We keep losing days in big sewers and culverts, 600 mm bore and up, where it's bare pipe one minute and silt or deep water the next. I want a pipe inspection crawler robot on a tether that drives through all of that and floats when it has to. City crews and survey contractors would buy it, about 150 a year. It's a mid-priced professional tool, so cost matters, but not more than getting the machine back.

It works on our existing reel: 200 m of 6 mm screened two-core cable, 7.8 ohm there and back, 160 V DC with the data on the same cores. The robot may take 610 W at its end. I'd like 0.4 m/s and 120 N of pull in wet silt. It has to fit the van locker: 900 long, 500 wide, 350 high, without the sonar. Aim for 15 kg, also without the sonar. That sonar is ours: 78 mm round, 280 long, 1.5 kg, and it must look ahead under water.

The operator needs a zoom camera that swings 120 degrees either way from straight ahead and turns round the pipe as often as he likes, at 25 degrees a second or better. He also needs light, a view astern and a laser profile of the pipe. Everything sits in sewage, so IP68 at 2 m. When it sticks, the crew will haul on the tether with up to 1,500 N. Allow 300 N for lifting it by hook and 150 N for a knock on the camera.

**Design reasoning**

**Something that floats and still grips silt**

The brief mixes three grounds: bare pipe, silt and deep water. Wheels or tracks grip a pipe, but they sink in silt and need separate floats. A boat with propellers floats, but it has no grip on silt and winds up rags. Two hollow screw drums of opposite hand give buoyancy and drive in one piece, and they steer by their difference in speed. I take those.

The drums have a 104 mm core and flights of 136 mm. Their axes are 314 mm apart, so the robot is 314 + 136 = 450 mm wide. In a 600 mm pipe the flights touch with the pipe's axis 239 mm above the drums' lowest line. I put the camera at 267 mm, close enough to the middle that it needs no lift.

My mass estimate in kg is drums 3.8, fixed drives 3.2, hull structure 4.7, body and lamps 2.0, camera head and mount 1.55, electrics and fittings 2.05: 17.3 in all. The two drums displace 9.3 litres, and with the hull I estimate 21.3 litres up to the deck. An 80 mm core would lose 2.9 litres in the straight tubes alone and leave only about 1.1 litres in reserve.

**Drive inside the drum**

Each drum has two starts with a lead of 205 mm. For 60 N a drum, at an assumed screw efficiency of 40%, the torque is 60 × 0.205 / (2π × 0.4) = 4.9 N m. A 150 W brushless motor with a 26:1 gearhead gives 0.34 × 26 × 0.83 = 7.3 N m; I rate it at 7, with 16 for short peaks. At 158 rpm the robot advances 0.54 m/s before slip.

Motors in the hull would be easier to cool, but each would need a transmission out to its drum. I put the motor in the drum, on a hollow fixed axle that brings the lead in. Each drum end is then sealed on its axle by two lip seals behind a greased labyrinth.

The price is heat, about 44 W at rated torque. A tube welded into the drum turns 0.5 mm from the motor's sleeve. That air gap costs about 0.0005 / (0.028 × 0.025) = 0.7 K/W, or 31 K. The heat then goes through welded aluminium to the wet wall. The tube, the cap's seat and the bulkhead's pilot are bored in one set-up after welding, otherwise the gap would not hold. Three polyurethane bushes pass the torque to the bulkhead and take up misalignment.

The rear 6004 bearing locates the drum. The front one slides 1.5 mm each way, so the welded length need not be exact.

**Getting it back on the tether**

The tether pulls on an eye in the middle of one milled 6061 beam, 36 mm high and 20 mm deep, which joins both rear axles and the hull. With both drums stuck and no help from the hull, 750 N acts at each drum, 157 mm out. Where the first window reaches full height, 18.5 mm from the middle, 16 mm of height is left. The stress is 750 × 138.5 / (16 × 20² / 6) = 97 MPa, against a yield of about 275. If one end alone catches on a pipe joint, it doubles to 195 MPa and still stays under yield. Two separate struts would leave the pull to the cast hull alone. A mesh grip takes the load, and the cable loops slack to its plug.

**Hull and deck**

At 150 a year the hull is sand-cast in A356 with 4 mm walls. Milling it from solid would start with a 47 kg block; a die-casting tool would never pay. The casting needs draft, lugs that taper, and stock on the rim and strut seats.

I fill the hull with 0.5 bar of nitrogen, well over the 0.2 bar of 2 m of water, so a leak shows as falling pressure. That load shapes the deck: a 1.5 mm skin on ribs 14 deep and 5 wide, or 10 under the lifting bail. Held by the deck's screws, 200 mm apart across the hull, a rib sees 0.05 × 77 × 200² / 8 / 163 = 118 MPa in its middle, with the skin's help ignored. From 78 mm out it is only 7 deep and sees more, 0.05 × 77 × (100² − 78²) / 2 / 41 = 184 MPa, against a yield of about 275.

The sonar lies in a tunnel of 40.5 mm radius under the bow. A set screw in the bow loop holds it.

**A head that turns without end**

Roll is endless, so its wires need a slip ring. For tilt I first consider loose leads through the trunnion. It is 18.7 mm long, and 140 degrees over that is 7.5 degrees a millimetre, far more than small leads stand for long. So the tilt gets a 6.5 mm capsule slip ring in its right trunnion.

Both axes use a 16 mm gearmotor of 0.3 N m at 14 rpm through 18 and 48 teeth, which gives 31 degrees a second. I count on 0.6 N m for roll and 0.5 for tilt, after friction. Gravity needs about 1.05 × 9.81 × 0.01 = 0.10 N m at the roll if the centre of mass lies 10 mm off; the rest is for the seals. A knock of 150 N at the fork's side is over 5 N m, so each drive gear sits on a tolerance ring that slips at 0.8. As the head rolls, its filling valve passes 2 mm above the body.

**How the rest is made**

Flights are laser-cut 5052, pressed to their lead and welded. Drum cones and caps are turned, and the axles are hardened 420 because grit works under the seals. The head is 6061, its fork milled and its barrel turned. The red body is milled from ABS and its tray printed in PA12, since 150 a year pays for no mould. Domes are turned HDPE. Motors, bearings, seals, cameras, profiler, slip rings, converters and connectors are bought.

**Wiring, assembly and service**

At full load 5.1 A drops 40 V in the tether, so 120 V arrive. One converter makes 48 V for the drums and a second makes 24 V for the rest, so a stalled drum cannot darken the robot. The tether has an M16 socket on the deck; every other lead leaves the hull through a potted M12 socket.

The electrics go in on a tray, then the wired deck closes the hull. Beam, drums and struts follow, then the domes, body tray and tail. The body goes on next, with lamps, profiler and head already on it; four screws release it and its leads unplug. The tether comes last. A drum comes off with its drive as a unit.

**Check against the brief**

- 600 mm bore: met by geometry. With the flights on the wall, the crown is at 239 + 300 = 539 mm, and the robot is 314 high.
- Locker: met. It is 450 wide, 808 long over the tether's grip and 314 high at the worst roll angle. The fitted sonar sticks out 116 mm ahead of the bow.
- 15 kg: missed. I estimate 17.3; 15 stays as the target. I see no cheap way to lose 2.3 kg, so I ask the buyer: is 17.3 acceptable?
- Speed and pull: to be tested, since slip and the 40% are assumptions.
- Driving on bare pipe: not shown. Flights that slide on a hard wall push sideways and hardly ahead. Two drums must be tried on wet concrete before release; if they don't pull, the robot needs driven wheels or tracks as well, which aren't in the model.
- 610 W: not shown. With every load at its limit the converters give 2 × 5 × 48 + 3.1 × 24 = 554 W, which takes 610 W only if they reach 91% efficiency. I must measure the input; if it is higher, the motor drivers' 5 A limits come down.
- Floating, also with the sonar: to be tested in a tank.
- Sonar: it fits, with 1.5 mm of radial play in the tunnel and 0.5 mm in the bow loop. Whether it stays under water afloat is part of the tank test.
- Camera: met on range, 135 degrees each way and endless roll. Speed is about 30 degrees a second if seal drag is as low as I expect; to be tested.
- Light and rear view: met. Headlamps and pods give 4 × 2 + 2 × 6 = 20 W ahead, and the rear camera has two LEDs of its own.
- Laser profile: missed at the bottom. The bow and the nose domes lie below the scanner and hide about 120 degrees of its view downward; the sides and the crown are free. The scanner must move ahead of the bow's tip, on a bracket that stands knocks and keeps within the 92 mm still free in the locker's length; a fitted sonar will still hide some of the floor.
- 1,500 N haul: to be tested. The beam holds by calculation, and shackle and grip are rated at 200 kg. As 1,500 N is 153 kg and DIN 580 gives an M8 eye only 140 kg in a straight pull, the eye is an M10, good for 230 kg, with a 6 mm shackle that goes round its thicker wire. Its 25 mm collar sets the beam's middle windows 26 mm apart. Eye and beam still need a proof load.
- 300 N lift: to be tested. The bail sees 150 × 33 / 98 = 51 MPa. With gas pressure added, a 5 mm rib under it would see about 155 in its middle, and about 340 at 1,200 N, the usual fourfold load with people below; it yields at about 275. So this rib is 10 mm wide, which halves both. Its ends are only 7 mm deep and rely on the skin, so a sample must carry the 1,200 N without breaking. Its bail may bend at 4 × 51 = 204 MPa, as 5052 yields at about 190, so that sample is scrapped.
- 150 N knock: to be tested. Pushed up at the fork's tip, it puts about 340 N on each front insert in the ABS.
- IP68 at 2 m: to be tested.
- Cost: not costed. Quotes for the made and bought parts at 150 a year have to be added up before release.

Even if the drums pull on bare pipe, two weaknesses remain. Backing out of a bare 600 mm pipe may take 7.5 to 16 N m a drum, which the motors give only briefly, so long ways back are hauled. Afloat the screws push with only a few newtons, so the robot works in slack water or with the flow. Gearing for a steady 16 N m would leave 0.54 × 7 / 16 = 0.24 m/s, so I ask the buyer: are hauling back and not driving against a flow acceptable?

The model below still has the scanner in its old place. Next:

1. Test the eye, the bail's rib and the drums on wet concrete; release waits for all three.
2. Work out the scanner's bracket; release waits for this too.
3. Get the buyer's answers and the quotes, also before release.

design.py (build123d, millimetres) builds the pieces and their assembly, and ends with product, the parts list, where each made piece names the folder of its shop programs. Its other words: bodies: what moves as one, the first standing still; joins: how the copies of a body hold; joints: a tree, each at 0 in the pose drawn; stops: copies that meet at the end of a range; couples: gears, screws, belts and cables; cables: drawn only; order: each copy with the way it comes from, and how far; show: about six seconds of the product at work; yearly: how many are made in a year; spec: the ratings, loads, sizes and flows of such a product; drives: what moves each axis; tools: tool points with their payload. Part 1 of 4:

FILE: design.py
"""Twin-screw sewer inspection robot. The bow points to -y, the robot's left is +x, y = 0 is the middle of the drums."""

import functools
import math

from build123d import *


# ---------------------------------------------------------------- sizes
# Screw drums
DRUM_X, DRUM_Z = 157, 68
CORE_D, CORE_WALL, TUBE_L = 104, 1.5, 420
CONE_L, CONE_WALL, CONE_HUB, END_D = 80, 1.5, 13, 72
TUBE_FIT = CORE_D - 2 * CORE_WALL - 0.4  # goes into any drawn tube of that size
FLIGHT_D, FLIGHT_T, FLIGHT_GAP, LEAD = 136, 3, 0.2, 205
FLIGHT_JOINT, FLIGHT_FADE, FLIGHT_END, FLIGHT_TIP_R = 95, 180, 286, 42  # along the drum, from its middle
DRUM_TURN, PLUG_TURN, PLUG_Y = 59, -129, -111
DRUM_END = TUBE_L / 2 + CONE_L
CAP_T, CAP_FIT, CAP_SPIGOT, CAP_PCD = 4.5, 59, 8.5, 65.2
GUARD_H, GUARD_GAP = 4.5, 0.6  # the cap's collar round the axle's flange, a greased labyrinth against grit and hair
SEAL_ID, SEAL_OD, SEAL_W, SEAL_LEAD = 25, 35, 7, (22.5, 3.5)  # DIN 3760 shaft seals; start and length of their lead-in
B6004, B6803, F6801 = (20, 42, 12), (17, 26, 5), (12, 21, 5)  # bore, outside, width
SEAT_FIT = 0.012  # the small bearings' seats are so much under size, the drums' twice as much
BEARING_AT = 11.5  # the drum bearing's depth under the cap's flange
DRUM_FLOAT = 1.5  # the front bearing slides so far each way on its axle, for the welded drum's length
SLIDE_FIT, CLIP_GROOVE = 0.02, (19, 1.3)  # a shaft's play in a bearing; groove of a DIN 471 ring on the rear axle
AXLE_FLANGE_D, AXLE_FLANGE_T, AXLE_PILOT, AXLE_PCD, AXLE_ROOT = 38, 6, 18, 29, 0.8
MOTOR_D, MOTOR_L, MOTOR_PILOT, MOTOR_PCD, MOTOR_SHAFT = 52, 118, 32, 40, 12
ADAPTER_HUB, ADAPTER_L, SLEEVE_D, SLEEVE_BORE, SLEEVE_L, SLEEVE_END = 20, 28, 56, 52.4, 143, 5
WELL_D, WELL_WALL, WELL_L, WELL_SEAT, WELL_PLAY = 60, 2.5, 198, 1.5, 0.2  # the tube that turns round the motor and takes its heat
WELL_BORE, WELL_FOOT, WELL_LAND = 57, 3, 58.5  # it is bored in the welded drum, but for its foot; the cone's lip over its mouth
HUB_L, HUB_PILOT, BULKHEAD_T, BULKHEAD_WEB = 19, 22, 6, 3
DOG_D, DOG_L, DOG_PIN, DOG_PCD = 12, 8, 6, 42  # three bushes on shoulder screws drive the bulkhead
DOG_PLAY = 0.5  # the bulkhead's holes are so much wider than pilot and bushes
FRONT_AXLE_BORE, REAR_AXLE_BORE = 16, 11
KEY_AT = 10  # the axle key's middle, from the adapter's face
ADAPTER_KEYWAY, HUB_KEYWAY = (6, 12.8), (4, 7.8)  # DIN 6885: width, floor from the axis
BEARING_Y = DRUM_END - BEARING_AT - B6004[2]
ADAPTER_Y = BEARING_Y - CLIP_GROOVE[1]
SLEEVE_Y = ADAPTER_Y - ADAPTER_HUB
MOTOR_Y = SLEEVE_Y - SLEEVE_L + SLEEVE_END
HUB_Y = MOTOR_Y - SLEEVE_END - 1
WELL_Y = DRUM_END - CONE_HUB + WELL_SEAT

# Struts, noses, bow loop
STRUT_Y, STRUT_T, STRUT_H, PAD_D = 302, 6, 36, 56
LUG_X, LUG_W, LUG_PITCH = 46, 16, 12
WINDOW_X, WINDOW_PITCH, WINDOW_W, WINDOW_H = 66.5, 26.5, 19, 23
STERN_T, STERN_PAD, STERN_WINDOW_H = 20, 8, 20  # the stern beam, which carries both drums and the tow eye
STERN_WINDOWS = ((13, 37), (55, 84), (89, 116))
TOW_THREAD = (10, 1.5)
DOME_SKIRT, DOME_CENTRE, DOME_HOLES, DOME_SEAT = 6, 16, 11.5, 40  # the skirt reaches so far past the strut
EYE_RING, TOW_SWING = (22.5, 17.5, 5), 70  # DIN 580 ring: height of its middle, radius, wire's radius; the slack tether lies so far round it
SHACKLE_D, SHACKLE_JAW, SHACKLE_L = 6, 12, 24
GRIP_THIMBLE, GRIP_RISE, GRIP_MESH = (14, 11.2), 6.5, (52, 152)  # the cable grip's thimble; its mesh lies above it and so far along
DOME_RELIEF = (61, 5, 24)  # diameter, start and end of the domes' undercut
LOOP_R, LOOP_W, LOOP_T, LOOP_TOP = 50, 10.5, 6, 16
SONAR_L, TUNNEL_R, TUNNEL_END = 280, 40.5, -230  # a sonar of 78 across lies in the loop and in a tunnel under the bow

# Hull and deck; their origin is on the top of the hull's rim
RIM_Z, RIM_X, BOW_Y, BOW_L, FLANGE_T = 143, 106, -394, 220, 5
TUB_X, TUB_BOW, TUB_BOW_L, TRANSOM_Y, HULL_WALL = 86, -381, 170, 288, 4
KEEL = [(-320, 50), (-205, 117), (175, 117), (TRANSOM_Y, 68)]  # y, depth under the flange
BELLY, BILGE = -118, 0.6  # the flat bottom and the sections' fullness; the hull keeps the drums' tops out of the water
FRAME_Y, FRAME_T, FRAME_TOP = -294, 5, -20  # a web across the bow ties the front lugs together
DRAFT, CAST_STOCK = 2, 4
SEAL_INSET, SCREW_INSET, PANEL_INSET, POCKET_INSET = 12.5, 6, 12, 16
DECK_RIM, DECK_T, DECK_SKIN = 3, 7, 1.5
DECK_RIBS, RIB_W, RIB_DROP = (-273, -197, -120, -57, 5, 52, 127, 193, 252), 5, 7  # they reach down into the hull and hold the gas pressure
BAIL_RIB_W = 10  # the rib under the bail bears the lift as well
DECK_Z = RIM_Z + DECK_T
LUG_BOTTOM, LUG_SEAT = DRUM_Z - STRUT_H / 2 - RIM_Z, DRUM_Z + STRUT_H / 2 + 1 - RIM_Z
TRANSOM_SOCKET_Z = 112
SOCKET_D, SOCKET_TAIL, SOCKET_TOP, LOCK_NUT_H = 12, 7, 11, 3  # M12 bulkhead sockets; each is turned until its key points the plug's way, and locked by a sealing nut
PLUG_NUT, PLUG_AXIS, PLUG_ARM, PLUG_OUTLET = (15, 4.5, 16), 27, 31, 11  # angled plugs to IEC 61076-2-101, 38.5 long and 28.5 high: the nut's diameter and ends, the arm
PLUG_WAY = (33, 18, 4.2)  # an opening that such a plug passes on its lead: length, width, corners
GLAND_H, LEAD_SLOT, LEAD_SLOT_END = 8, 16, 26  # a slot in each tail dome goes over the motor plug's arm
TRAY_Z, TRAY_T, TRAY_W, TRAY_Y = 48, 3, 110, (-196, 184)
CONVERTER_Y, DRIVER_X, DRIVER_Y, BOARD_Y, MODEM_Y, LOGIC_Y = 123, 29, 40, -48, -116, -174
EARTH_AT, LUG_T = (49, 120), 1
BOARD_SIZE, BOARD_T, BOARD_LIFT = (104, 76), 1.6, 8
BOARD_PLUGS = {"supply": (0, 31), "left drum": (28, 31), "right drum": (-28, 31), "head": (12, -31), "modem": (-13, -31),
               "left lamps": (35, -31), "right lamps": (-35, -31), "left pod": (46, -14), "right pod": (-46, -14), "sonar": (-46, 6)}

# Red body; its origin is on the shell's lower edge
BODY_Z, BODY_H, BODY_WALL, FRONT_WALL = 176, 42, 4, 8
TERRACES = (15, 18, 22, 26, 35)  # heights of the steps inside
THICK_TOP = (-215, -90)  # the top keeps its last step under the camera's mount and the pods; elsewhere it is one wall thick
NOOK_R, VALLEY_R = 3.2, 8  # the body's inside corners keep the cutter's radius
TOP_Z = BODY_Z + BODY_H
NOSE_X, NOSE_Y, WING_X, WING_Y, WING_BACK = 31.5, -302, 120, -287, -260
CROWN = [(76, -226), (91, -110), (87, -17)]  # upper edge of the sloping side
CHINE, CHINE_Z = [(106, -249), (123, -110), (116.5, -7)], 19  # its lower edge
FRONT_RAKE, REAR_RAKE = 0.773, 0.735  # slopes, seen from above, of the facets at the side's ends
RAIL, RAIL_H = [(111, -253), (130, -105), (122, -5)], 10
QUARTER = [(121, 8), (120, 18), (106, 34), (89, 40), (67, 37), (47, 24)]
FRONT_BUMPER, BUMPER_H = [(110, -287), (127.5, -287), (130.5, -265), (110, -254)], 13.5
REAR_BUMPER = [(112, -17), (130, -6), (131, 11), (112, 24)]
RAIL_BOSSES, RAIL_BOSS_H, RAIL_SEAT = [(123.5, -150), (123.5, -60)], 17, 6
FLOOR_T, PLINTH_X, PLINTH_Y, FOOT_T = 2.5, 68, (-266, 20), 6
FOOT_HOLE = 4  # takes up the printed tray's shrinkage between its feet
BEAM_W, BEAM_X, RAIL_NUT_H = 5, 114, 7  # cross beams under the rail's screws
LAMP_X, LAMP_Z, LAMP_PITCH, LAMP_BEZEL, LAMP_DEPTH = 78, 197, 42, (83, 39, 4), 22
GLASS_D, GLASS_T, REFLECTOR_D, LAMP_ROOM, LAMP_RING_DEPTH = 32, 2, 26, 15, 3.2
GLASS_SEAT = 2.2  # the O-ring presses each glass against its bezel, clear of the metal behind
LAMP_LEAD = 8  # a headlamp's lead comes in so far off the axis
PROFILER_Z, PROFILER_BLOCK, PROFILER_FLANGE = 191, (47, 46, 28), (62, 40, 4)
PROFILER_BODY, PROFILER_HEAD = (39, 24), 38  # the bought scanner: side and length of its body, diameter of its turret
PROFILER_CHAMFER = 0.8
POD_X, POD_Y, POD_AXIS, POD_D, POD_HEAD, POD_L, POD_W, POD_H, POD_PCD = 60, -196, 26.5, 52, 12, 106, 32, 27, 41
POD_BEZEL_T, POD_GLASS, POD_CHAMFER, POD_FOOT, LEAD_Z = 7, 35, 7, 47, 7.5
POD_ROOM, POD_RING, POD_LEAD, GROMMET_HOLE = 9, 32.5, 17, 8  # depth of the lamp's room, its O-ring, height and way of its lead
POD_HOLLOWS = ((27, 18.5), (18, 24.5))  # width and height
STATUS_Y, STATUS_BAR, STATUS_LEAD = 45, (8.5, 34, 1), 11.5  # the light bar on each pod's outer chamfer
COVER_Y, COVER_L, COVER_W, COVER_H, COVER_R, POD_FLANGE = -85, 82, 24, 21, 10, 3
SEAM_W, POD_SEAM, COVER_SEAM = 2, 28.75, 65.5  # the gaps across the pods' and the covers' flanges
LED_DRIVER = (17, 50, 12)

# Camera head; its origin is where the roll and tilt axes cross
CAMERA_Y, CAMERA_Z = -302, 267
FORK_W, FORK_H, FORK_FRONT, FORK_BACK, FORK_R, GAP_W, GAP_BACK = 60, 61, -23, 69, 13, 44, 43
CHEEK_T, CHEEK_CHAMFER, CHEEK_POCKET = 8, 4.5, 6.4
BARREL_D, BARREL_W, BARREL_Y, BARREL_ROOM, BEZEL_T, LID_T = 62, 43, (-22, 24), (47, 31), 6, 4
WINDOW_D, LID_SPIGOT = 27, 3
FIN_START, FIN_PITCH, FIN_GAP, FIN_DEPTH, FINS = -12, 4, 2, 2.5, 6
MODULE, WHEEL_TEETH, PINION_TEETH, GEAR_W, GEAR_BORE, GEAR_X = 0.5, 48, 18, 4, 10, 31.9
PINION_W, PINION_AT, PINION_GAP, BACKLASH, BOND_GAP = 3.8, 3.5, 0.6, 0.04, 0.06  # the gap takes the bought shaft's tolerance and end play
IDLER_BORE, IDLER_W, CLUTCH_D, CLUTCH_GRIP = 4, 4.5, 11.5, 0.06  # a tolerance ring in each drive gear slips at 0.8 N m
IDLER_X = GEAR_X + GEAR_W - IDLER_W
MR63, PINION_SEAT = (3, 6, 2), PINION_AT + PINION_W + PINION_GAP  # a ball bearing carries each motor's shaft beyond its pinion
MR63_SEAT, MR63_RELIEF = 2.05, (4.5, 2.3)  # its seat's depth; diameter and depth of the room for its inner ring and the shaft's end
RELIEF_W, RELIEF_D = 0.6, 9.5  # undercut at the shoulders that the gears stop on
TRUNNION_D, TRUNNION_BORE, TRUNNION_SPIGOT, TRUNNION_FLAT, TRUNNION_PLAY = 11, 6.5, 10, 4.2, 0.03
TRUNNION_SEAT, TRUNNION_RING, X_RING_AT, X_RING_ROOM = 18.5, 20, 23.2, 14.1  # from the barrel's middle; the X-ring's groove
TRUNNION_LAND, TRACK_LEAD = 10.3, 15  # the O-ring's land passes the X-ring free, and a cone of this angle leads that on to its track (ISO 3601-2)
LAND_MOUTH, LAND_LEAD = 11, 30  # diameter and angle of the O-ring's lead-in in the barrel
CAPSULE_D, CAPSULE_L, CAPSULE_AT, STUB_D, STUB_L = 6.5, 14, 15, 3, 3  # the tilt's slip ring: its case, so far from the barrel's middle, and its rotor's stub
CAPSULE_SEAT, CAPSULE_WAY, CAPSULE_MOUTH = 6.6, 5.5, 9.5  # the wire trunnion's bores: for the bonded case, its wires and the bracket's eye
CAPSULE_END = CAPSULE_AT + CAPSULE_L
STUB_END = CAPSULE_END + STUB_L
STUB_SLEEVE, STUB_EYE, STUB_WAY = (5, 2.5), (4.6, 8), 3.5  # diameter and length of the stub's silicone sleeve; bore and outside of the eye that grips it; the wires' hole
BRACKET_W, BRACKET_T, BRACKET_LIFT, BRACKET_FOOT, BRACKET_SEAT = 16, 1.5, 2.5, (12, 21), 2  # it clears the trunnion's collar; its foot, from the axis; thickness under its screws
WIRE_D, WIRE_PITCH, WIRE_RUNS = 0.5, 0.6, (12.1, 35.2)  # the slip ring's wires; their runs in the barrel and under the cheek cover, from the barrel's middle
WIRE_LOOP, ZOOM_PLUG = 15, (-4, 10)  # they loop so far astern to the plug in the zoom camera's side
TILT_RANGE, STOP_R, STOP_SLOT = 140, 16, (4.4, 3)  # a screw in the right arm runs in a slot in the barrel's side
HOME_AT, MAGNET, MAGNET_SEAT = (19.5, 9.5), (4, 3), (4.1, 3.5)  # a magnet, potted in that side, faces the head board's Hall sensor at no tilt
TRAIN_ANGLES = (15, -12, -64)  # wheel to idler, to idler, to pinion
SERVO_D, SERVO_L, SERVO_GEARHEAD, SERVO_PCD, SERVO_WALL = 16, 56, 33, 13, 3
SERVO_SHAFT, SERVO_FLAT, SERVO_SHAFT_L = 3, 1.1, 9.5
TILT_MOTOR_X = FORK_W / 2 - SERVO_WALL
GALLERY = (54, 3)  # the wires' way across the fork's base
FITTING_X, FITTING_Y = 11.7, 58
HEAD_BOARD, HEAD_BOARD_Y = (32, 36, 1), 29
HEAD_PLUGS = {"slip ring": (-12, 8), "tilt motor": (-12, -8), "camera": (12, 0)}
SPINDLE_D, SPINDLE_T, SPINDLE_PCD, SPINDLE_SEAT = 42, 8, 33, 4
SPINDLE_PILOT, SPINDLE_RING, COLLAR_RING, SPINDLE_BORE, ROTOR_SEAT = 16, 21, 33, 12, 6.5
GAS_HOLE, GAS_HOLES_AT, GAS_VENT = 2, (-20, 3), (3, 10)  # the head's gas reaches the roll drive: cross holes in the spindle, from the mount's face; a hole in the housing's wall
MOUNT_Y, MOUNT_T, MOUNT_W, MOUNT_TOP, MOUNT_FOOT = -172, 10, 50, 26, (58, -18, 26, 5)
MOUNT_CORNER, MOUNT_CHAMFER = 13.5, 1
COLLAR_L, COLLAR_D, COLLAR_FLANGE, COLLAR_PCD, COLLAR_PILOT, VENT_AT = 52.5, 34, 50, 40, 29, 35
COLLAR_SEAT = 5  # the flange's thickness under its screws
ROLL_SEAL, ROLL_BEARING_AT = (20, 26, 4), 38  # two seals stand back to back, ahead of the front bearing
WASHER_T = 0.8  # nylon washers seal the vent screw and the drums' test plugs
ROLL_BOX_W, ROLL_BOX_L, ROLL_LID_T, ROLL_LID_ROOM, ROLL_FLANK = 38, 60, 14, 11.5, 8
ROLL_GLAND_AT, ROLL_LID_SEAT = ROLL_BOX_L + ROLL_LID_T / 2, 4.5  # the lid's thickness under its screws
ROLL_CENTRES = MODULE * (WHEEL_TEETH + PINION_TEETH) / 2
ROLL_GEAR_AT = 5.5  # behind the mount's face
ROLL_SEAT_AT = MOUNT_T + SERVO_WALL - PINION_SEAT
SPINDLE_L = MOUNT_Y - CAMERA_Y - FORK_BACK  # from the fork's back to the mount's face
FOOT_Z = TOP_Z - CAMERA_Z
ROLL_FLOOR = FOOT_Z + MOUNT_FOOT[3]

# Tail
TAIL_Y, TAIL_X, TAIL_TOP_X, TAIL_H, TAIL_COVER = (62, 290), 41, 26.5, 23, (48, 66, 228, 3)
TAIL_FLANGE_X, TAIL_FLANGE_T, TAIL_PLATE, TAIL_PLATE_Y = 47.5, 2, (28, 28), 244
VALVE_ROOM = 27.5  # the fairing's flange is cut back round the valves
SOCKET_Y, SOCKET_AXIS, TETHER_D, PLUG_END, TAIL_WALL = 100, 15, 6, 68, 3
REAR_CAMERA_SIZE, REAR_CAMERA_Z, TAIL_NOTCH = (46, 16, 18), 11, 5  # its lead leaves by a notch in the fairing's front
HEAT_PAD = (40, 16, 4)  # the rear camera presses it on to the deck by a quarter
RISER_D, RISER_H, RISER_BORE, RISER_RING = 26, TAIL_H + TAIL_COVER[3], 16.5, 19  # the tether's socket stands on the deck, on a sealed riser
SOCKET_END = -RISER_H - DECK_T - 10  # its shank ends inside the hull
BAIL_X, BAIL_Y, BAIL_D, BAIL_LEG = 33, 52, 10, 87
VALVE_AT, EYE_AT = (55, 157), (71, 186)
RELIEF_AT = (-VALVE_AT[0], VALVE_AT[1])
BONDED_SEAL_T = 1  # under the valves, the eye, the bail's screws and the tilt stop

# Threads: pitch, clearance hole; O-ring cord: groove width and depth
PITCH = {2: 0.4, 2.5: 0.45, 3: 0.5, 4: 0.7, 5: 0.8, 6: 1, 8: 1, 10: 1, 12: 1, 16: 1}
CLEAR = {2: 2.4, 2.5: 2.9, 3: 3.4, 4: 4.5, 5: 5.5}
GROOVE = {1: (1.6, 0.78), 1.5: (2.1, 1), 2: (2.7, 1.55)}
RING_SUNK = GROOVE[1][1] / 2

UP, DOWN, AHEAD, ASTERN, PORT, STARBOARD = (0, 0, 1), (0, 0, -1), (0, -1, 0), (0, 1, 0), (1, 0, 0), (-1, 0, 0)
STANDS, HANGS = (Align.CENTER, Align.CENTER, Align.MIN), (Align.CENTER, Align.CENTER, Align.MAX)
FORE, AFT, SIDEWAYS = Rot(90, 0, 0), Rot(-90, 0, 0), Plane.YZ.location
SIDES = (1, -1)


# ---------------------------------------------------------------- patterns
def polar(r, angle):
    return r * math.cos(math.radians(angle)), r * math.sin(math.radians(angle))


def circle_of(count, d, start=0):
    return [polar(d / 2, start + 360 * k / count) for k in range(count)]


def corners(x, y):
    return [(sx * x, sy * y) for sx in SIDES for sy in SIDES]


def pairs(points):
    return [(s * x, y) for x, y in points for s in SIDES]


def at_z(points, z):
    return [(x, y, z) for x, y in points]


def at_y(points, y):
    return [(x, y, z) for x, z in points]


def at_x(points, x):
    return [(x, y, z) for y, z in points]


def facing(points, out):
    """Places at these points, with z along out."""
    return [Plane(p, z_dir=out).location for p in points]


def rim_x(y, inset):
    """Half the deck's width at y."""
    return (RIM_X - inset) * math.sqrt(1 - (min(y - BOW_Y - BOW_L, 0) / (BOW_L - inset)) ** 2)


def gear_train():
    """Centres (y, z) and turns of the tilt wheel, the two idlers and the pinion, each in mesh with the one before."""
    train = [((0, 0), 0)]
    for angle, teeth in zip(TRAIN_ANGLES, (WHEEL_TEETH, WHEEL_TEETH, PINION_TEETH)):
        (y, z), turn = train[-1]
        dy, dz = polar(MODULE * (WHEEL_TEETH + teeth) / 2, angle)
        train.append(((y + dy, z + dz), angle + 180 + 180 / teeth - (turn - angle) * WHEEL_TEETH / teeth))
    return train


TRAIN = gear_train()
IDLERS, TILT_MOTOR = [TRAIN[1][0], TRAIN[2][0]], TRAIN[3][0]
CAP_SCREWS, AXLE_SCREWS, MOTOR_SCREWS = circle_of(6, CAP_PCD), circle_of(4, AXLE_PCD), circle_of(4, MOTOR_PCD, 45)
DRIVE_DOGS, DOME_SCREWS = circle_of(3, DOG_PCD), corners(DOME_HOLES, DOME_HOLES)
LUG_SCREWS, STERN_SCREWS = [(LUG_X - DRUM_X, s * LUG_PITCH) for s in SIDES], pairs([(LUG_X, k * LUG_PITCH) for k in (-1, 0, 1)])
DECK_SCREWS = [(0, BOW_Y + SCREW_INSET), *pairs([(96.5, -230), *((RIM_X - SCREW_INSET, y) for y in range(-165, 226, 78)), (99, 295), (30, 296)])]
BOW_SCREWS = pairs([(round(rim_x(y, SCREW_INSET), 1), y) for y in (-352, -294)])  # from below, their tips flush with the deck
DECK_SOCKETS = {"left lamps": (40, -235), "right lamps": (-40, -235), "left pod": (45, -30), "right pod": (-45, -30),
                "profiler": (0, -235), "rear camera": (0, -30), "sonar": (-68, 90), "head": (-45, -88)}  # the sonar's stands in the open, the others under the body
HEAD_LEAD_AT, POD_LEAD_AT = (0, MOUNT_Y + MOUNT_T + ROLL_GLAND_AT), (POD_X, -52)  # where leads and plugs pass the body's top
BODY_FEET = pairs([(62, -273), (74, -120), (74, 5)])
TAIL_COVER_SCREWS, TAIL_PLATE_SCREWS = pairs([(18.5, y) for y in (76, 153, 220)]), [(0, TAIL_PLATE_Y + s * 8) for s in SIDES]
TAIL_SCREWS, TAIL_FLANGE_SCREWS, REAR_CAMERA_SCREWS = TAIL_COVER_SCREWS + TAIL_PLATE_SCREWS, pairs([(44, 215), (44, 283)]), pairs([(19, REAR_CAMERA_Z)])
TRAY_SCREWS = pairs([(48, y) for y in (-146, -2, 176)])
CONVERTER_SCREWS, DRIVER_SCREWS, MODEM_SCREWS, BOARD_SCREWS = corners(40, 38), [(0, 29), (0, -29)], pairs([(42, 0)]), corners(47.5, 33.5)
LOGIC_SCREWS = pairs([(34, 0)])
MODULE_SCREWS = [(x + dx, y + dy) for x, y, holes in ((0, CONVERTER_Y, CONVERTER_SCREWS), (DRIVER_X, DRIVER_Y, DRIVER_SCREWS), (-DRIVER_X, DRIVER_Y, DRIVER_SCREWS), (0, MODEM_Y, MODEM_SCREWS),
                                                       (0, LOGIC_Y, LOGIC_SCREWS)) for dx, dy in holes]
LAMP_GLANDS = pairs([(LAMP_PITCH / 2 - LAMP_LEAD, 0)])
LAMPS, LAMP_SCREWS, LAMP_MID_SCREWS = pairs([(LAMP_PITCH / 2, 0)]), corners(38, 15), [(0, 15), (0, -15)]
PROFILER_SCREWS = pairs([(27.5, 22), (27.5, -10)])
POD_SCREWS, POD_BEZEL_SCREWS = pairs([(19.7, y) for y in (15.5, 23.5, 34, 101)]), circle_of(3, POD_PCD, 30)
POD_SLOTS = [(polar(19.5, a + b), polar(28.5, a + b)) for a in (90, 210, 330) for b in (-28, 0, 28)]
POD_HEAD_SCREWS = [polar(21.5, a) for a in (240, 300)]
COVER_SCREWS = pairs([(15.5, 4), (15.5, 58), (9, 77)])
POD_SEAMS, COVER_SEAMS = ([((s * (w + SEAM_W + 1) / 2, y), (s * (w / 2 + 10), y)) for s in SIDES] for w, y in ((POD_W, POD_SEAM), (COVER_W, COVER_SEAM)))
MOUNT_SCREWS = pairs([(24.5, -13), (24.5, 21)])
COLLAR_SCREWS, SPINDLE_SCREWS = circle_of(6, COLLAR_PCD), circle_of(4, SPINDLE_PCD, 45)
ROLL_SCREWS, ROLL_DOWELS = pairs([(15.3, -14), (15.3, -39)]), pairs([(15.3, -26.5)])  # the dowels set the gears' centres
CHEEK_SCREWS = [(-19, 0), *((y, s * 27.3) for y in (-1, 32, 65.5) for s in SIDES)]
BARREL_SCREWS, ZOOM_SCREWS = corners(12, 25.3), [(0, 19), (0, -19)]
LID_NOTCHES = [((x, z), (x, 1.3 * z)) for x, z in BARREL_SCREWS]
RING_LEDS = [polar(22, s * 90 + a) for s in SIDES for a in (-42, 0, 42)]
SERVO_SCREWS = [(0, s * SERVO_PCD / 2) for s in SIDES]
HEAD_BOARD_SCREWS = [(-12, 14.5), (-12, -14.5)]
BRACKET_SCREWS = pairs([(BRACKET_W / 4, sum(BRACKET_FOOT) / 2)])


# ---------------------------------------------------------------- features; each works on the part that is being built
def drill(points, out, d, depth):
    with Locations(*facing(points, out)):
        Cylinder(d / 2, depth, align=HANGS, mode=Mode.SUBTRACT)


def tap(points, out, d, depth):
    """A blind thread, with the tapping drill's hole running on under it."""
    drill(points, out, d, depth)
    drill(points, out, d - PITCH[d], depth + 1.5 * PITCH[d] + 0.1)


def countersink(points, out, thread, depth):
    """A through hole for an ISO 10642 screw."""
    drill(points, out, CLEAR[thread], depth)
    with Locations(*facing(points, out)):
        Cone(CLEAR[thread] / 2, 1.12 * thread, 1.12 * thread - CLEAR[thread] / 2, align=HANGS, mode=Mode.SUBTRACT)


def lead_in(points, out, d, size=0.4, slope=1):
    with Locations(*facing(points, out)):
        Cone(d / 2, d / 2 + size, size / slope, align=HANGS, mode=Mode.SUBTRACT)


def boss(points, out, d, height):
    with Locations(*facing(points, out)):
        Cylinder(d / 2, height, align=STANDS)


def block(x, y, z, mode=Mode.ADD):
    """A box between the limits x, y and z."""
    with Locations((sum(x) / 2, sum(y) / 2, sum(z) / 2)):
        Box(abs(x[1] - x[0]), abs(y[1] - y[0]), abs(z[1] - z[0]), mode=mode)


def turn(*profile, plane=Plane.XZ, mode=Mode.ADD):
    """Revolves a profile of (diameter, z) corners about the plane's y. A third number chamfers that corner; ("arc", diameter, z) is a point on an arc to the next."""
    steps = []
    for k, p in enumerate(profile):
        if p[0] == "arc":
            steps.append((Vector(p[1] / 2, p[2]), True))
        elif len(p) == 2:
            steps.append((Vector(p[0] / 2, p[1]), False))
        else:
            here = Vector(p[0] / 2, p[1])
            steps += [(here + (Vector(q[0] / 2, q[1]) - here).normalized() * p[2], False) for q in (profile[k - 1], profile[(k + 1) % len(profile)])]
    with BuildSketch(plane) as section:
        with BuildLine():
            for k, (point, on_arc) in enumerate(steps):
                after, arc_follows = steps[(k + 1) % len(steps)]
                if on_arc:
                    ThreePointArc(steps[k - 1][0], point, after)
                elif not arc_follows:
                    Line(point, after)
        make_face()
    revolve(section.sketch, Axis(plane.origin, plane.y_dir), mode=mode)


def rounded(x, y, r, plane=Plane.XY):
    """A sketch: the rectangle between the limits x and y, with round corners."""
    with BuildSketch(plane) as sketch:
        with Locations((sum(x) / 2, sum(y) / 2)):
            RectangleRounded(x[1] - x[0], y[1] - y[0], r)
    return sketch.sketch


def span(width):
    return -width / 2, width / 2


def disc(d, plane=Plane.XY):
    with BuildSketch(plane) as sketch:
        Circle(d / 2)
    return sketch.sketch


def flatted(d, flat, plane=Plane.XY):
    """A shaft's section, with a flat so far from its axis."""
    with BuildSketch(plane) as sketch:
        Circle(d / 2)
        with Locations((flat, 0)):
            Rectangle(d, d, align=(Align.MIN, Align.CENTER), mode=Mode.SUBTRACT)
    return sketch.sketch


def slots(lines, width, top, depth):
    """Slots of a cutter's width, each between two points."""
    with BuildSketch(Plane.XY.offset(top)) as sketch:
        for inner, outer in lines:
            SlotCenterPoint((Vector(inner) + Vector(outer)) / 2, outer, width)
    extrude(sketch.sketch, -depth, mode=Mode.SUBTRACT)


def plug_way(at, out, along, depth):
    extrude(rounded(span(PLUG_WAY[0]), span(PLUG_WAY[1]), PLUG_WAY[2], Plane(at, x_dir=along, z_dir=out)), -depth, mode=Mode.SUBTRACT)


def pinion_bearing_seat(at, out):
    drill([at], out, MR63[1] - SEAT_FIT, MR63_SEAT)
    drill([at], out, *MR63_RELIEF)


def gear_seat_relief(shoulder):
    turn((RELIEF_D, shoulder), (GEAR_BORE, shoulder), (GEAR_BORE, shoulder + RELIEF_W), (RELIEF_D, shoulder + RELIEF_W), mode=Mode.SUBTRACT)


def bends(sketch, inward):
    """The corners at which a sketch's outline turns inward, or outward."""
    found = []
    for face, corner in ((face, corner) for face in sketch.faces() for corner in face.outer_wire().vertices()):
        point = Vector(corner)
        a, b = ((edge % 0 if (edge @ 0 - point).length < 1e-4 else -(edge % 1)) for edge in face.edges() if min((edge @ end - point).length for end in (0, 1)) < 1e-4)
        if a.get_angle(b) < 177 and face.is_inside(point + (a + b).normalized() * 0.2) != inward:
            found.append(corner)
    return found


def seal_groove(outline, cord, way):
    """Cuts an O-ring's groove; outline(grow) is the sketch that the ring follows."""
    width, depth = GROOVE[cord]
    extrude(outline(width / 2) - outline(-width / 2), depth, dir=way, mode=Mode.SUBTRACT)


# ---------------------------------------------------------------- screw drums
def core_radius(z):
    """The drum's outside at z from its middle."""
    drop = (CORE_D - END_D) / 2
    arc = (CONE_L ** 2 + drop ** 2) / (2 * drop)
    return CORE_D / 2 - arc + math.sqrt(arc ** 2 - max(abs(z) - TUBE_L / 2, 0) ** 2)


def flight_radii(z):
    """A flight's root and crest at z from the drum's middle."""
    fade = max(abs(z) - FLIGHT_FADE, 0) / (FLIGHT_END - FLIGHT_FADE)
    return core_radius(max(abs(z) - 2, 0)) + 0.05, FLIGHT_D / 2 - (FLIGHT_D / 2 - FLIGHT_TIP_R) * fade ** 2.2


def flight_half(r):
    """Half a flight's thickness, measured along the drum."""
    return FLIGHT_T / 2 * math.hypot(1, LEAD / (2 * math.pi * r))


def flight_section(z):
    root, crest = flight_radii(z)
    return [(root, z - flight_half(root)), (crest, z - flight_half(crest)), (crest, z + flight_half(crest)), (root, z + flight_half(root))]


def helicoid(start, end, hand, section=flight_section):
    """Lofts section(z) along the screw line; hand is 1 for a right and -1 for a left hand."""
    count, sections = round((end - start) / 10), []
    for z in (start + (end - start) * k / count for k in range(count + 1)):
        with BuildSketch(Plane.XZ.rotated((0, 0, hand * 360 * z / LEAD))) as sketch:
            Polygon(*section(z), align=None)
        sections.append(sketch.sketch)
    with BuildPart() as part:
        loft(sections)
    return part.part


def make_left_mid_flight():
    return helicoid(-FLIGHT_JOINT, FLIGHT_JOINT, -1)


def make_right_mid_flight():
    return helicoid(-FLIGHT_JOINT, FLIGHT_JOINT, 1)


def make_left_end_flight():
    return helicoid(FLIGHT_JOINT + FLIGHT_GAP, FLIGHT_END, -1)


def make_right_end_flight():
    return helicoid(FLIGHT_JOINT + FLIGHT_GAP, FLIGHT_END, 1)


def make_drum_tube():
    with BuildPart() as part:
        Cylinder(CORE_D / 2, TUBE_L)
        Cylinder(CORE_D / 2 - CORE_WALL, TUBE_L, mode=Mode.SUBTRACT)
        drill([(CORE_D / 2, 0, PLUG_Y)], PORT, 8.1, 4)
    return part.part


def make_drum_cone(stock=0.0):
    """stock: left in the cap's seat until the drum is welded. The rear cone's hub takes the motor's well, whose seam lies on its end, inside a land under the seat."""
    room, hub, well = TUBE_FIT - 2, CONE_L - CONE_HUB, WELL_D + WELL_PLAY
    seat, floor = CAP_FIT - 2 * stock, CONE_L - CAP_SPIGOT - 0.5
    step = [(seat, floor), (WELL_LAND, floor)] if seat > WELL_LAND else []
    outside = lambda z: 2 * core_radius(TUBE_L / 2 + z)
    inside = lambda z: outside(z) - 2 * CONE_WALL
    with BuildPart() as part:
        turn((room, -5), (TUBE_FIT, -5, 0.5), (TUBE_FIT, 0), (CORE_D, 0), ("arc", outside(CONE_L / 2), CONE_L / 2), (END_D, CONE_L), (seat, CONE_L, 0.6 + stock),
             *step, (WELL_LAND, hub + WELL_SEAT), (well, hub + WELL_SEAT), (well, hub), (inside(hub), hub), ("arc", inside(45), 45), (room, 21))
        tap(at_z(CAP_SCREWS, CONE_L), UP, 2.5, 6.5)
    return part.part


def make_motor_well():
    """Joins the rear cone to the bulkhead, and so sets the bulkhead's depth; z = 0 in the cone's hub. Its bore, with the seam at its mouth, is cut in line with the cap's seat."""
    with BuildPart() as part:
        Cylinder(WELL_D / 2, WELL_L, align=HANGS)
        Cylinder(WELL_D / 2 - WELL_WALL, WELL_L, align=HANGS, mode=Mode.SUBTRACT)
        drill([(0, 0, 0)], UP, WELL_BORE, WELL_L - WELL_FOOT)
    return part.part


def make_bulkhead(stock=0.0):
    """z = 0 on the well's end. stock: left in the pilot hole until the drum is welded."""
    bore, well, web = HUB_PILOT + DOG_PLAY - 2 * stock, WELL_D + WELL_PLAY, BULKHEAD_WEB - BULKHEAD_T
    with BuildPart() as part:
        turn((bore, 0, 0.8 + stock), (well, 0), (well, WELL_SEAT), (WELL_D + 4, WELL_SEAT), (WELL_D + 4, web), (TUBE_FIT, web), (TUBE_FIT, -BULKHEAD_T, 0.5), (bore, -BULKHEAD_T))
        drill(at_z(DRIVE_DOGS, 0), UP, DOG_D + DOG_PLAY, BULKHEAD_T)
        lead_in(at_z(DRIVE_DOGS, 0), UP, DOG_D + DOG_PLAY, 1)
        drill(at_z(circle_of(9, 82, 60), web), UP, 13, BULKHEAD_WEB)
    return part.part


def make_plug_boss():
    with BuildPart() as part:
        turn((4, 0.8), (10, 0.8), (10, 0), (8, 0), (8, -6, 0.4), (4, -6))
    return part.part


def make_drum_cap():
    """z = 0 on the cone's end. Two lip seals go in from outside, lips toward the water; the 6004 bearing and its DIN 472 ring from inside."""
    fit, seat, floor = CAP_FIT - 0.06, B6004[1] - 2 * SEAT_FIT, CAP_T - 2 * SEAL_W
    ring, guard = -BEARING_AT - B6004[2], AXLE_FLANGE_D + 2 * GUARD_GAP
    with BuildPart() as part:
        turn((SEAL_OD, CAP_T, 0.6), (guard, CAP_T), (guard, CAP_T + GUARD_H), (guard + 4, CAP_T + GUARD_H), (guard + 4, CAP_T), (END_D, CAP_T, 0.3), (END_D, 0),
             (fit, 0), (fit, -4), (CAP_FIT - 3.2, -4), (CAP_FIT - 3.2, -6.7), (fit, -6.7), (fit, -CAP_SPIGOT, 0.8),
             (48, -CAP_SPIGOT), (48, ring - 4, 0.5), (seat, ring - 4, 0.6), (seat, ring - 1.85), (44.5, ring - 1.85), (44.5, ring), (seat, ring),
             (seat, -BEARING_AT), (36, -BEARING_AT), (36, 0.5 - BEARING_AT), (30, 0.5 - BEARING_AT), (30, floor), (SEAL_OD, floor))
        countersink(at_z(CAP_SCREWS, CAP_T), UP, 2.5, CAP_T)
    return part.part


def stub_axle(pilot, shoulder, tip, stock):
    """z = 0 on the strut; the seals ride up a cone on to their track. stock: left on pilot, track and journal until the axle is hard."""
    spigot, track, journal = (d + 2 * stock for d in (AXLE_PILOT - 0.04, SEAL_ID, B6004[0] - SLIDE_FIT))
    bulge = AXLE_ROOT - polar(AXLE_ROOT, 45)[0]
    turn((0, pilot), (spigot, pilot, 0.5 + stock), (spigot, 0), (AXLE_FLANGE_D, 0, 0.4), (AXLE_FLANGE_D, -AXLE_FLANGE_T),
         (track + 2 * AXLE_ROOT, -AXLE_FLANGE_T), ("arc", track + 2 * bulge, -AXLE_FLANGE_T - bulge), (track, -AXLE_FLANGE_T - AXLE_ROOT),
         (track, shoulder + SEAL_LEAD[1] * (track - SEAL_LEAD[0]) / (SEAL_ID - SEAL_LEAD[0])), (SEAL_LEAD[0], shoulder), (journal, shoulder), (journal, tip, 0.8 + stock), (0, tip))
    drill(at_z(AXLE_SCREWS, 0), UP, 4, AXLE_FLANGE_T)


def make_front_axle(stock=0.0):
    tip = BEARING_Y - STRUT_Y - DRUM_FLOAT - 1
    with BuildPart() as part:
        stub_axle(STRUT_T, DRUM_END - BEARING_AT - STRUT_Y + DRUM_FLOAT, tip, stock)
        drill([(0, 0, tip)], DOWN, FRONT_AXLE_BORE, -tip - 2)
    return part.part


def make_rear_axle(stock=0.0):
    """Its bearing, between shoulder and DIN 471 ring, locates the drum."""
    tip, clip = ADAPTER_Y - STRUT_Y - ADAPTER_HUB, (BEARING_Y - STRUT_Y, ADAPTER_Y - STRUT_Y)
    with BuildPart() as part:
        stub_axle(STERN_PAD, DRUM_END - BEARING_AT - STRUT_Y, tip, stock)
        turn((CLIP_GROOVE[0], clip[0]), (SEAL_ID, clip[0]), (SEAL_ID, clip[1]), (CLIP_GROOVE[0], clip[1]), mode=Mode.SUBTRACT)
        drill([(0, 0, STERN_PAD)], UP, REAR_AXLE_BORE, STERN_PAD - tip)
        drill([(0, 0, STERN_PAD)], UP, SOCKET_D, SOCKET_TAIL + 2)
        with BuildSketch(Plane.YZ.offset(B6004[0] / 2 - 3.5)):  # seat of a DIN 6885 key 6 x 6 x 14
            with Locations((0, ADAPTER_Y - STRUT_Y - KEY_AT)):
                SlotOverall(14, 6, rotation=90)
        extrude(amount=6, mode=Mode.SUBTRACT)
    return part.part


def sleeve_screws(z):
    return [((*polar(SLEEVE_D / 2, a), z), (*polar(1, a), 0)) for a in range(45, 360, 90)]


def make_motor_adapter():
    """Keyed on the rear axle; z = 0 behind the axle's circlip."""
    bore, spigot = B6004[0] + 0.03, SLEEVE_BORE - 0.05
    with BuildPart() as part:
        turn((bore, 0, 0.4), (25, 0), (25, -5), (34, -5, 0.5), (34, 3 - ADAPTER_HUB), (SLEEVE_D, 3 - ADAPTER_HUB, 0.5), (SLEEVE_D, -ADAPTER_HUB), (spigot, -ADAPTER_HUB),
             (spigot, -ADAPTER_L, 0.5), (40, -ADAPTER_L), (40, -ADAPTER_HUB), (bore, -ADAPTER_HUB))
        block((0, ADAPTER_KEYWAY[1]), span(ADAPTER_KEYWAY[0]), (0, -ADAPTER_HUB), Mode.SUBTRACT)
        drill([(-17, 0, -KEY_AT)], STARBOARD, 5, 8)
        for point, out in sleeve_screws(-ADAPTER_HUB - 4.5):
            drill([point], out, 2.5, 10)
    return part.part


def make_motor_sleeve():
    """The motor is bedded in it with heat-conducting paste."""
    with BuildPart() as part:
        turn((SLEEVE_BORE, 0, 0.4), (SLEEVE_D, 0), (SLEEVE_D, -SLEEVE_L, 0.8), (MOTOR_PILOT + 0.05, -SLEEVE_L),
             (MOTOR_PILOT + 0.05, SLEEVE_END - SLEEVE_L), (SLEEVE_BORE, SLEEVE_END - SLEEVE_L))
        drill(at_z(MOTOR_SCREWS, -SLEEVE_L), DOWN, CLEAR[5], SLEEVE_END)
        for point, out in sleeve_screws(-4.5):
            countersink([point], out, 2.5, 4)
    return part.part


def make_drive_hub():
    with BuildPart() as part:
        turn((MOTOR_SHAFT + 0.02, 0, 0.4), (26, 0, 0.5), (26, 7 - HUB_L), (DOG_PCD + 10, 7 - HUB_L, 0.5), (DOG_PCD + 10, -HUB_L), (HUB_PILOT, -HUB_L), (HUB_PILOT, -HUB_L - 6, 1), (MOTOR_SHAFT + 0.02, -HUB_L - 6))
        block((0, HUB_KEYWAY[1]), span(HUB_KEYWAY[0]), (0, -HUB_L - 6), Mode.SUBTRACT)
        drill([(-13, 0, -8)], STARBOARD, 4, 8)
        drill(at_z(DRIVE_DOGS, -HUB_L), DOWN, 5, 7)
    return part.part


# ---------------------------------------------------------------- struts and noses
def make_strut():
    """The origin is on the drum's axis, the hull toward -x."""
    with BuildPart() as part:
        with BuildSketch():
            Circle(PAD_D / 2)
            Rectangle(DRUM_X - LUG_X + 6, STRUT_H, align=(Align.MAX, Align.CENTER))
            fillet([v for v in vertices() if -PAD_D < v.X < 0], 3.5)
            with Locations([(WINDOW_X + k * WINDOW_PITCH - DRUM_X, 0) for k in range(3)]):
                RectangleRounded(WINDOW_W, WINDOW_H, 2.2, mode=Mode.SUBTRACT)
        extrude(amount=STRUT_T)
        drill([(0, 0, STRUT_T)], UP, AXLE_PILOT, STRUT_T)
        countersink(at_z(AXLE_SCREWS + LUG_SCREWS, STRUT_T), UP, 4, STRUT_T)
        drill([(LUG_X - DRUM_X, 0, STRUT_T)], UP, CLEAR[4], STRUT_T)
        drill(at_z(DOME_SCREWS, STRUT_T), UP, 3, STRUT_T)
    return part.part


def make_stern_beam():
    """Takes the tether's pull straight to both drums; the origin is on the centre line, on the hull's rear lugs."""
    axles = pairs([(DRUM_X, 0)])
    with BuildPart() as part:
        with BuildSketch():
            Rectangle(2 * DRUM_X, STRUT_H)
            with Locations(axles):
                Circle(PAD_D / 2)
            fillet(vertices().filter_by(lambda v: abs(abs(v.Y) - STRUT_H / 2) < 0.01), 3.5)
        extrude(amount=STERN_PAD)
        block(span(2 * DRUM_X - END_D - 1), span(STRUT_H), (0, STERN_T))
        for start, end in STERN_WINDOWS:
            for x in ((start, end), (-end, -start)):
                extrude(rounded(x, span(STERN_WINDOW_H), 5.5), STERN_T, mode=Mode.SUBTRACT)
        drill(at_z(axles, STERN_PAD), UP, AXLE_PILOT, STERN_PAD)
        countersink([(x + dx, dy, STERN_PAD) for x, _ in axles for dx, dy in AXLE_SCREWS], UP, 4, STERN_PAD)
        drill([(x + dx, dy, STERN_PAD) for x, _ in axles for dx, dy in DOME_SCREWS], UP, 3, STERN_PAD)
        drill(at_z(STERN_SCREWS, STERN_T), UP, CLEAR[4], STERN_T)
        drill(at_z(STERN_SCREWS, STERN_T), UP, 7.5, STERN_T - STERN_PAD)
        drill([(0, 0, STERN_T)], UP, TOW_THREAD[0], STERN_T)
    return part.part

def make_bow_loop():
    """Guards the bow and holds the sonar: a set screw in its bottom presses the sonar into the hull's tunnel."""
    with BuildPart() as part:
        with BuildSketch():
            Circle(LOOP_R)
            Circle(LOOP_R - LOOP_W, mode=Mode.SUBTRACT)
            Rectangle(2 * LOOP_R, LOOP_R, align=(Align.CENTER, Align.MIN), mode=Mode.SUBTRACT)
            with Locations(pairs([(LOOP_R - LOOP_W / 2, 0)])):
                Rectangle(LOOP_W, LOOP_TOP, align=(Align.CENTER, Align.MIN))
            fillet(vertices().group_by(Axis.Y)[-1], 2)
        extrude(amount=LOOP_T)
        drill(at_z(pairs([(LUG_X, 0)]), LOOP_T), UP, CLEAR[4], LOOP_T)
        drill([(0, -LOOP_R, LOOP_T / 2)], AHEAD, 3, LOOP_W + 0.5)
    return part.part


def dome(strut):
    """z = 0 on the outer face of a strut of this thickness."""
    r, tip, skirt = END_D / 2, DOME_CENTRE + END_D / 2, -strut - DOME_SKIRT
    room, (relief, start, end) = PAD_D - 4, DOME_RELIEF
    turn((0, tip), ("arc", 2 * polar(r, 45)[0], DOME_CENTRE + polar(r, 45)[1]), (END_D, DOME_CENTRE), (END_D, skirt), (PAD_D + 0.4, skirt, 0.6), (PAD_D + 0.4, 0),
         (room, 0), (room, start), (relief, start), (relief, end), (room, end), (room, 28), (40, DOME_SEAT - 5), (22, DOME_SEAT - 5), (22, tip - 7), (0, tip - 7))  # hollow
    block((-r, 0), span(STRUT_H + 0.6), (skirt, 0), Mode.SUBTRACT)
    drill(at_z(DOME_SCREWS, tip), UP, CLEAR[3], tip)
    drill(at_z(DOME_SCREWS, tip), UP, 6, tip - DOME_SEAT)


def make_nose_dome():
    with BuildPart() as part:
        dome(STRUT_T)
    return part.part


def make_tail_dome():
    with BuildPart() as part:
        dome(STERN_PAD)
        block((-END_D / 2, 0), span(LEAD_SLOT), (0, LEAD_SLOT_END), Mode.SUBTRACT)
        drill([(-END_D / 2, 0, LEAD_SLOT_END)], STARBOARD, LEAD_SLOT, END_D / 2)
    return part.part


# ---------------------------------------------------------------- hull and deck
def rim(inset=0.0, z=0.0):
    """The deck's plan: an elliptical bow, straight sides, a square stern."""
    with BuildSketch(Plane.XY.offset(z)) as sketch:
        with Locations((0, BOW_Y + BOW_L)):
            Ellipse(BOW_L - inset, RIM_X - inset, rotation=90)
            Rectangle(2 * RIM_X, BOW_L, align=(Align.CENTER, Align.MIN), mode=Mode.SUBTRACT)
            Rectangle(2 * (RIM_X - inset), STRUT_Y - inset - BOW_Y - BOW_L, align=(Align.CENTER, Align.MIN))
        fillet(vertices().group_by(Axis.Y)[-1], 8 if inset < 10 else 14 - inset / 4)
    return sketch.sketch


def keel_depth(y):
    for (y0, d0), (y1, d1) in zip(KEEL, KEEL[1:]):
        if y <= y1:
            return d0 + (d1 - d0) * (1 - math.cos(math.pi * max(y - y0, 0) / (y1 - y0))) / 2
    return KEEL[-1][1]


@functools.cache
def tub(wall=0.0):
    """The hull under its flange, lofted through full-bellied sections; with a wall, the room inside."""
    middle, lean = TUB_BOW + TUB_BOW_L, math.tan(math.radians(DRAFT))
    rows = [(middle - polar(TUB_BOW_L - wall, a)[0], polar(1, a)[1]) for a in (5, 14, 23, 32, 41, 50, 58, 66, 74, 82)]
    rows += [(middle + k * (TRANSOM_Y + 2 - middle) / 18, 1) for k in range(19)]
    sections, bilge = [], BILGE - wall / 250  # the wall thins from the rim down, so that it freezes toward the risers
    for y, share in rows:
        slope = keel_depth(y + 0.5) - keel_depth(y - 0.5)
        half, depth = (TUB_X - 1.05 * wall) * share, (keel_depth(y) - wall * math.hypot(1, slope)) * share ** 0.4 + FLANGE_T
        side = [((half - lean * depth * v ** bilge) * u ** bilge, -depth * v ** bilge) for u, v in (polar(1, a) for a in (0, 5, 14, 27, 45, 63, 76, 85))]
        with BuildSketch(Plane.XZ.offset(-y)) as section:
            with BuildLine():
                add(Edge.make_spline([Vector(*p) for p in (*side, (0, -depth), *((-x, z) for x, z in side[::-1]))], parameters=list(range(17))))
                Line((-half, 0), (half, 0))
            make_face()
        sections.append(section.sketch)
    with BuildPart() as part:
        loft(sections)
        split(bisect_by=Plane((0, TRANSOM_Y - wall, 0), z_dir=(0, -1, lean)))
    return part.part


def tunnel(wall=0.0):
    """The sonar's room under the bow, open downward; with a wall, what it takes from the room inside."""
    r, axis, lean = TUNNEL_R + wall, DRUM_Z - RIM_Z, math.tan(math.radians(DRAFT))
    (x, z), foot = polar(r, DRAFT), BELLY - 15 - axis
    with BuildPart() as part:
        with BuildSketch(Plane.XZ.offset(-BOW_Y).shift_origin((0, BOW_Y, axis))):
            with BuildLine():
                ThreePointArc((x, z), (0, r), (-x, z))
                Polyline((-x, z), (-x - lean * (z - foot), foot), (x + lean * (z - foot), foot), (x, z))
            make_face()
        extrude(amount=BOW_Y - TUNNEL_END - 20)
        split(bisect_by=Plane((0, TUNNEL_END + wall, axis + TUNNEL_R), z_dir=(0, -1, -lean)))
        fillet(faces().sort_by(Axis.Y)[-1].edges().sort_by(Axis.Z)[1:], 4 + wall)
    return part.part


def hull_lugs():
    """The four ribs that the front struts and the stern beam are screwed to, as cast: they taper downward for the mould."""
    for y, top in (((-STRUT_Y - CAST_STOCK, 16 - STRUT_Y), -38), ((TRANSOM_Y - 3, STRUT_Y + CAST_STOCK - 2), -FLANGE_T)):
        grow = math.tan(math.radians(1.5)) * (top - LUG_BOTTOM)
        for x in (s * LUG_X for s in SIDES):
            loft([rounded((x - LUG_W / 2 - g, x + LUG_W / 2 + g), (y[0] - g, y[1] + g), 0.5, Plane.XY.offset(z)).face() for g, z in ((0, LUG_BOTTOM), (grow, top))], ruled=True)


def hull_form():
    """The hull's outside as the foundry pours it, with stock on the faces that are milled."""
    with BuildPart() as part:
        add(tub())
        loft([rim(-CAST_STOCK - 0.5, -FLANGE_T).face(), rim(-CAST_STOCK - 0.7, 0).face(), rim(-CAST_STOCK - 0.5, CAST_STOCK).face()], ruled=True)
        fillet(faces().filter_by(Plane.XY).filter_by_position(Axis.Z, -FLANGE_T - 0.1, 0.1 - FLANGE_T)[0].inner_wires()[0].edges(), 3)
        split(bisect_by=Plane.XY.offset(BELLY))
        hull_lugs()
        add(tunnel(), mode=Mode.SUBTRACT)
    return part.part


def hull_core():
    """The room inside, with a flat floor, the bow's web and the tray's bosses; it runs on above the rim."""
    with BuildPart() as part:
        add(tub(HULL_WALL))
        opening = faces().sort_by(Axis.Z)[-1]
        loft([opening, Pos(0, 0, 25) * scale(opening, 0.985, about=(0, 0, 0), mode=Mode.PRIVATE).face()], ruled=True)
        split(bisect_by=Plane.XY.offset(BELLY + HULL_WALL - 0.1))  # the floor freezes first
        add(tunnel(HULL_WALL), mode=Mode.SUBTRACT)
        block(span(2 * TUB_X), (FRAME_Y - FRAME_T / 2, FRAME_Y + FRAME_T / 2), (BELLY, FRAME_TOP), Mode.SUBTRACT)
        with Locations(at_z(TRAY_SCREWS, TRAY_Z - RIM_Z + CAST_STOCK)):
            Cone(8, 6.5, 30, align=HANGS, mode=Mode.SUBTRACT)
    return part.part


def make_hull():
    with BuildPart() as part:
        add(hull_form())
        add(hull_core(), mode=Mode.SUBTRACT)
        extrude(rim(), BELLY, mode=Mode.INTERSECT)
        block(span(2 * RIM_X), (-STRUT_Y - 10, -STRUT_Y), (LUG_BOTTOM, LUG_SEAT), Mode.SUBTRACT)
        drill(at_z(TRAY_SCREWS, TRAY_Z - RIM_Z + CAST_STOCK), UP, 15, CAST_STOCK)
        seal_groove(lambda grow: rim(SEAL_INSET - grow), 2, DOWN)
        drill(at_z(DECK_SCREWS, 0), UP, 4, FLANGE_T)
        countersink(at_z(BOW_SCREWS, -FLANGE_T), DOWN, 3, FLANGE_T)
        tap(at_z(TRAY_SCREWS, TRAY_Z - RIM_Z), UP, 4, 7)
        for y, out in ((-STRUT_Y, AHEAD), (STRUT_Y, ASTERN)):
            tap(at_y(pairs([(LUG_X, DRUM_Z - RIM_Z + k * LUG_PITCH) for k in (-1, 0, 1)]), y), out, 4, 9)
        drill(at_y(pairs([(LUG_X, TRANSOM_SOCKET_Z - RIM_Z)]), STRUT_Y), ASTERN, SOCKET_D - 1, 22)
        drill(at_y(pairs([(LUG_X, TRANSOM_SOCKET_Z - RIM_Z)]), STRUT_Y), ASTERN, SOCKET_D, SOCKET_TAIL + 2)
    return part.part


def deck_bays():
    """The hollows under the deck, between its ribs and round a boss at each hole."""
    stern = STRUT_Y - POCKET_INSET
    side = [(rim_x(y, POCKET_INSET), y) for y in (-374, -355, -320, *DECK_RIBS[:2], BOW_Y + BOW_L, stern - 8)] + [(RIM_X - POCKET_INSET - 8, stern)]
    with BuildSketch() as sketch:
        Polygon(*side, *((-x, y) for x, y in side[::-1]), align=None)
        with Locations([(0, y) for y in DECK_RIBS]):
            Rectangle(2 * RIM_X, RIB_W, mode=Mode.SUBTRACT)
        with Locations((0, BAIL_Y)):
            Rectangle(2 * RIM_X, BAIL_RIB_W, mode=Mode.SUBTRACT)
        for places, r in ((list(DECK_SOCKETS.values()), 10), ([(0, SOCKET_Y)], 16), (BODY_FEET + TAIL_SCREWS + TAIL_FLANGE_SCREWS, 4.5), ([*pairs([(BAIL_X, BAIL_Y)]), VALVE_AT, RELIEF_AT, EYE_AT], 7)):
            with Locations(places):
                Circle(r, mode=Mode.SUBTRACT)
        fillet(bends(sketch.sketch_local, inward=False), NOOK_R)
    return sketch.sketch


def deck_ribs():
    """The part of the ribs that stands inside the hull's opening, with the bail's bosses."""
    with BuildSketch() as sketch:
        for y in DECK_RIBS:
            half = (TUB_X - 2 * HULL_WALL) * math.sqrt(1 - (min(y - TUB_BOW - TUB_BOW_L, 0) / (TUB_BOW_L - 2 * HULL_WALL)) ** 2)
            with Locations((0, y)):
                SlotOverall(2 * round(half), BAIL_RIB_W if y == BAIL_Y else RIB_W)
        with Locations(pairs([(BAIL_X, BAIL_Y)])):
            Circle(7)
        fillet(bends(sketch.sketch_local, inward=True), NOOK_R)
    return sketch.sketch


def make_deck():
    with BuildPart() as part:
        extrude(rim(), DECK_RIM)
        extrude(rim(PANEL_INSET), DECK_T)
        fillet(faces().sort_by(Axis.Z)[-1].edges(), 2)
        extrude(deck_bays(), DECK_T - DECK_SKIN, dir=UP, mode=Mode.SUBTRACT)
        extrude(deck_ribs(), RIB_DROP, dir=DOWN)
        drill(at_z(DECK_SCREWS, DECK_RIM), UP, CLEAR[4], DECK_RIM)
        drill(at_z(BOW_SCREWS, DECK_RIM), UP, 3, DECK_RIM)
        drill(at_z(DECK_SOCKETS.values(), DECK_T), UP, SOCKET_D, DECK_T)
        drill([(0, SOCKET_Y, DECK_T)], UP, RISER_BORE, DECK_T)
        drill(at_z([VALVE_AT, RELIEF_AT], DECK_T), UP, 8, DECK_T)
        drill([(*EYE_AT, DECK_T)], UP, 6, DECK_T)
        drill(at_z(pairs([(BAIL_X, BAIL_Y)]), DECK_T), UP, CLEAR[5], DECK_T + RIB_DROP)
        tap(at_z(BODY_FEET + TAIL_SCREWS + TAIL_FLANGE_SCREWS, DECK_T), UP, 3, 4.8)
    return part.part


def make_socket_riser():
    """Carries the hull's dry room up to the tether's socket, with an O-ring in each face."""
    with BuildPart() as part:
        turn((RISER_BORE, 0), (RISER_D, 0), (RISER_D, RISER_H), (RISER_BORE, RISER_H))
        for z, way in ((0, UP), (RISER_H, DOWN)):
            seal_groove(lambda grow: disc(RISER_RING + 2 * grow, Plane.XY.offset(z)), 1, way)
    return part.part


def make_tray():
    with BuildPart() as part:
        extrude(rounded(span(TRAY_W), TRAY_Y, 8), TRAY_T)
        for x, y in ((span(78), (BOARD_Y - 30, BOARD_Y + 34)), (span(72), (MODEM_Y - 34, MODEM_Y + 30)), (span(42), (DRIVER_Y - 46, DRIVER_Y + 32)),
                     (span(44), (LOGIC_Y - 14, LOGIC_Y + 16))):
            extrude(rounded(x, y, 6), TRAY_T, mode=Mode.SUBTRACT)
        drill(at_z(TRAY_SCREWS, TRAY_T), UP, CLEAR[4], TRAY_T)
        drill(at_z([*MODULE_SCREWS, EARTH_AT], TRAY_T), UP, 3, TRAY_T)
        drill([(x, BOARD_Y + y, TRAY_T) for x, y in BOARD_SCREWS], UP, 4.2, TRAY_T)
    return part.part


def make_controller_board():
    with BuildPart() as part:
        extrude(rounded(span(BOARD_SIZE[0]), span(BOARD_SIZE[1]), 2), BOARD_T)
        drill(at_z(BOARD_SCREWS, BOARD_T), UP, 3.2, BOARD_T)
    return part.part
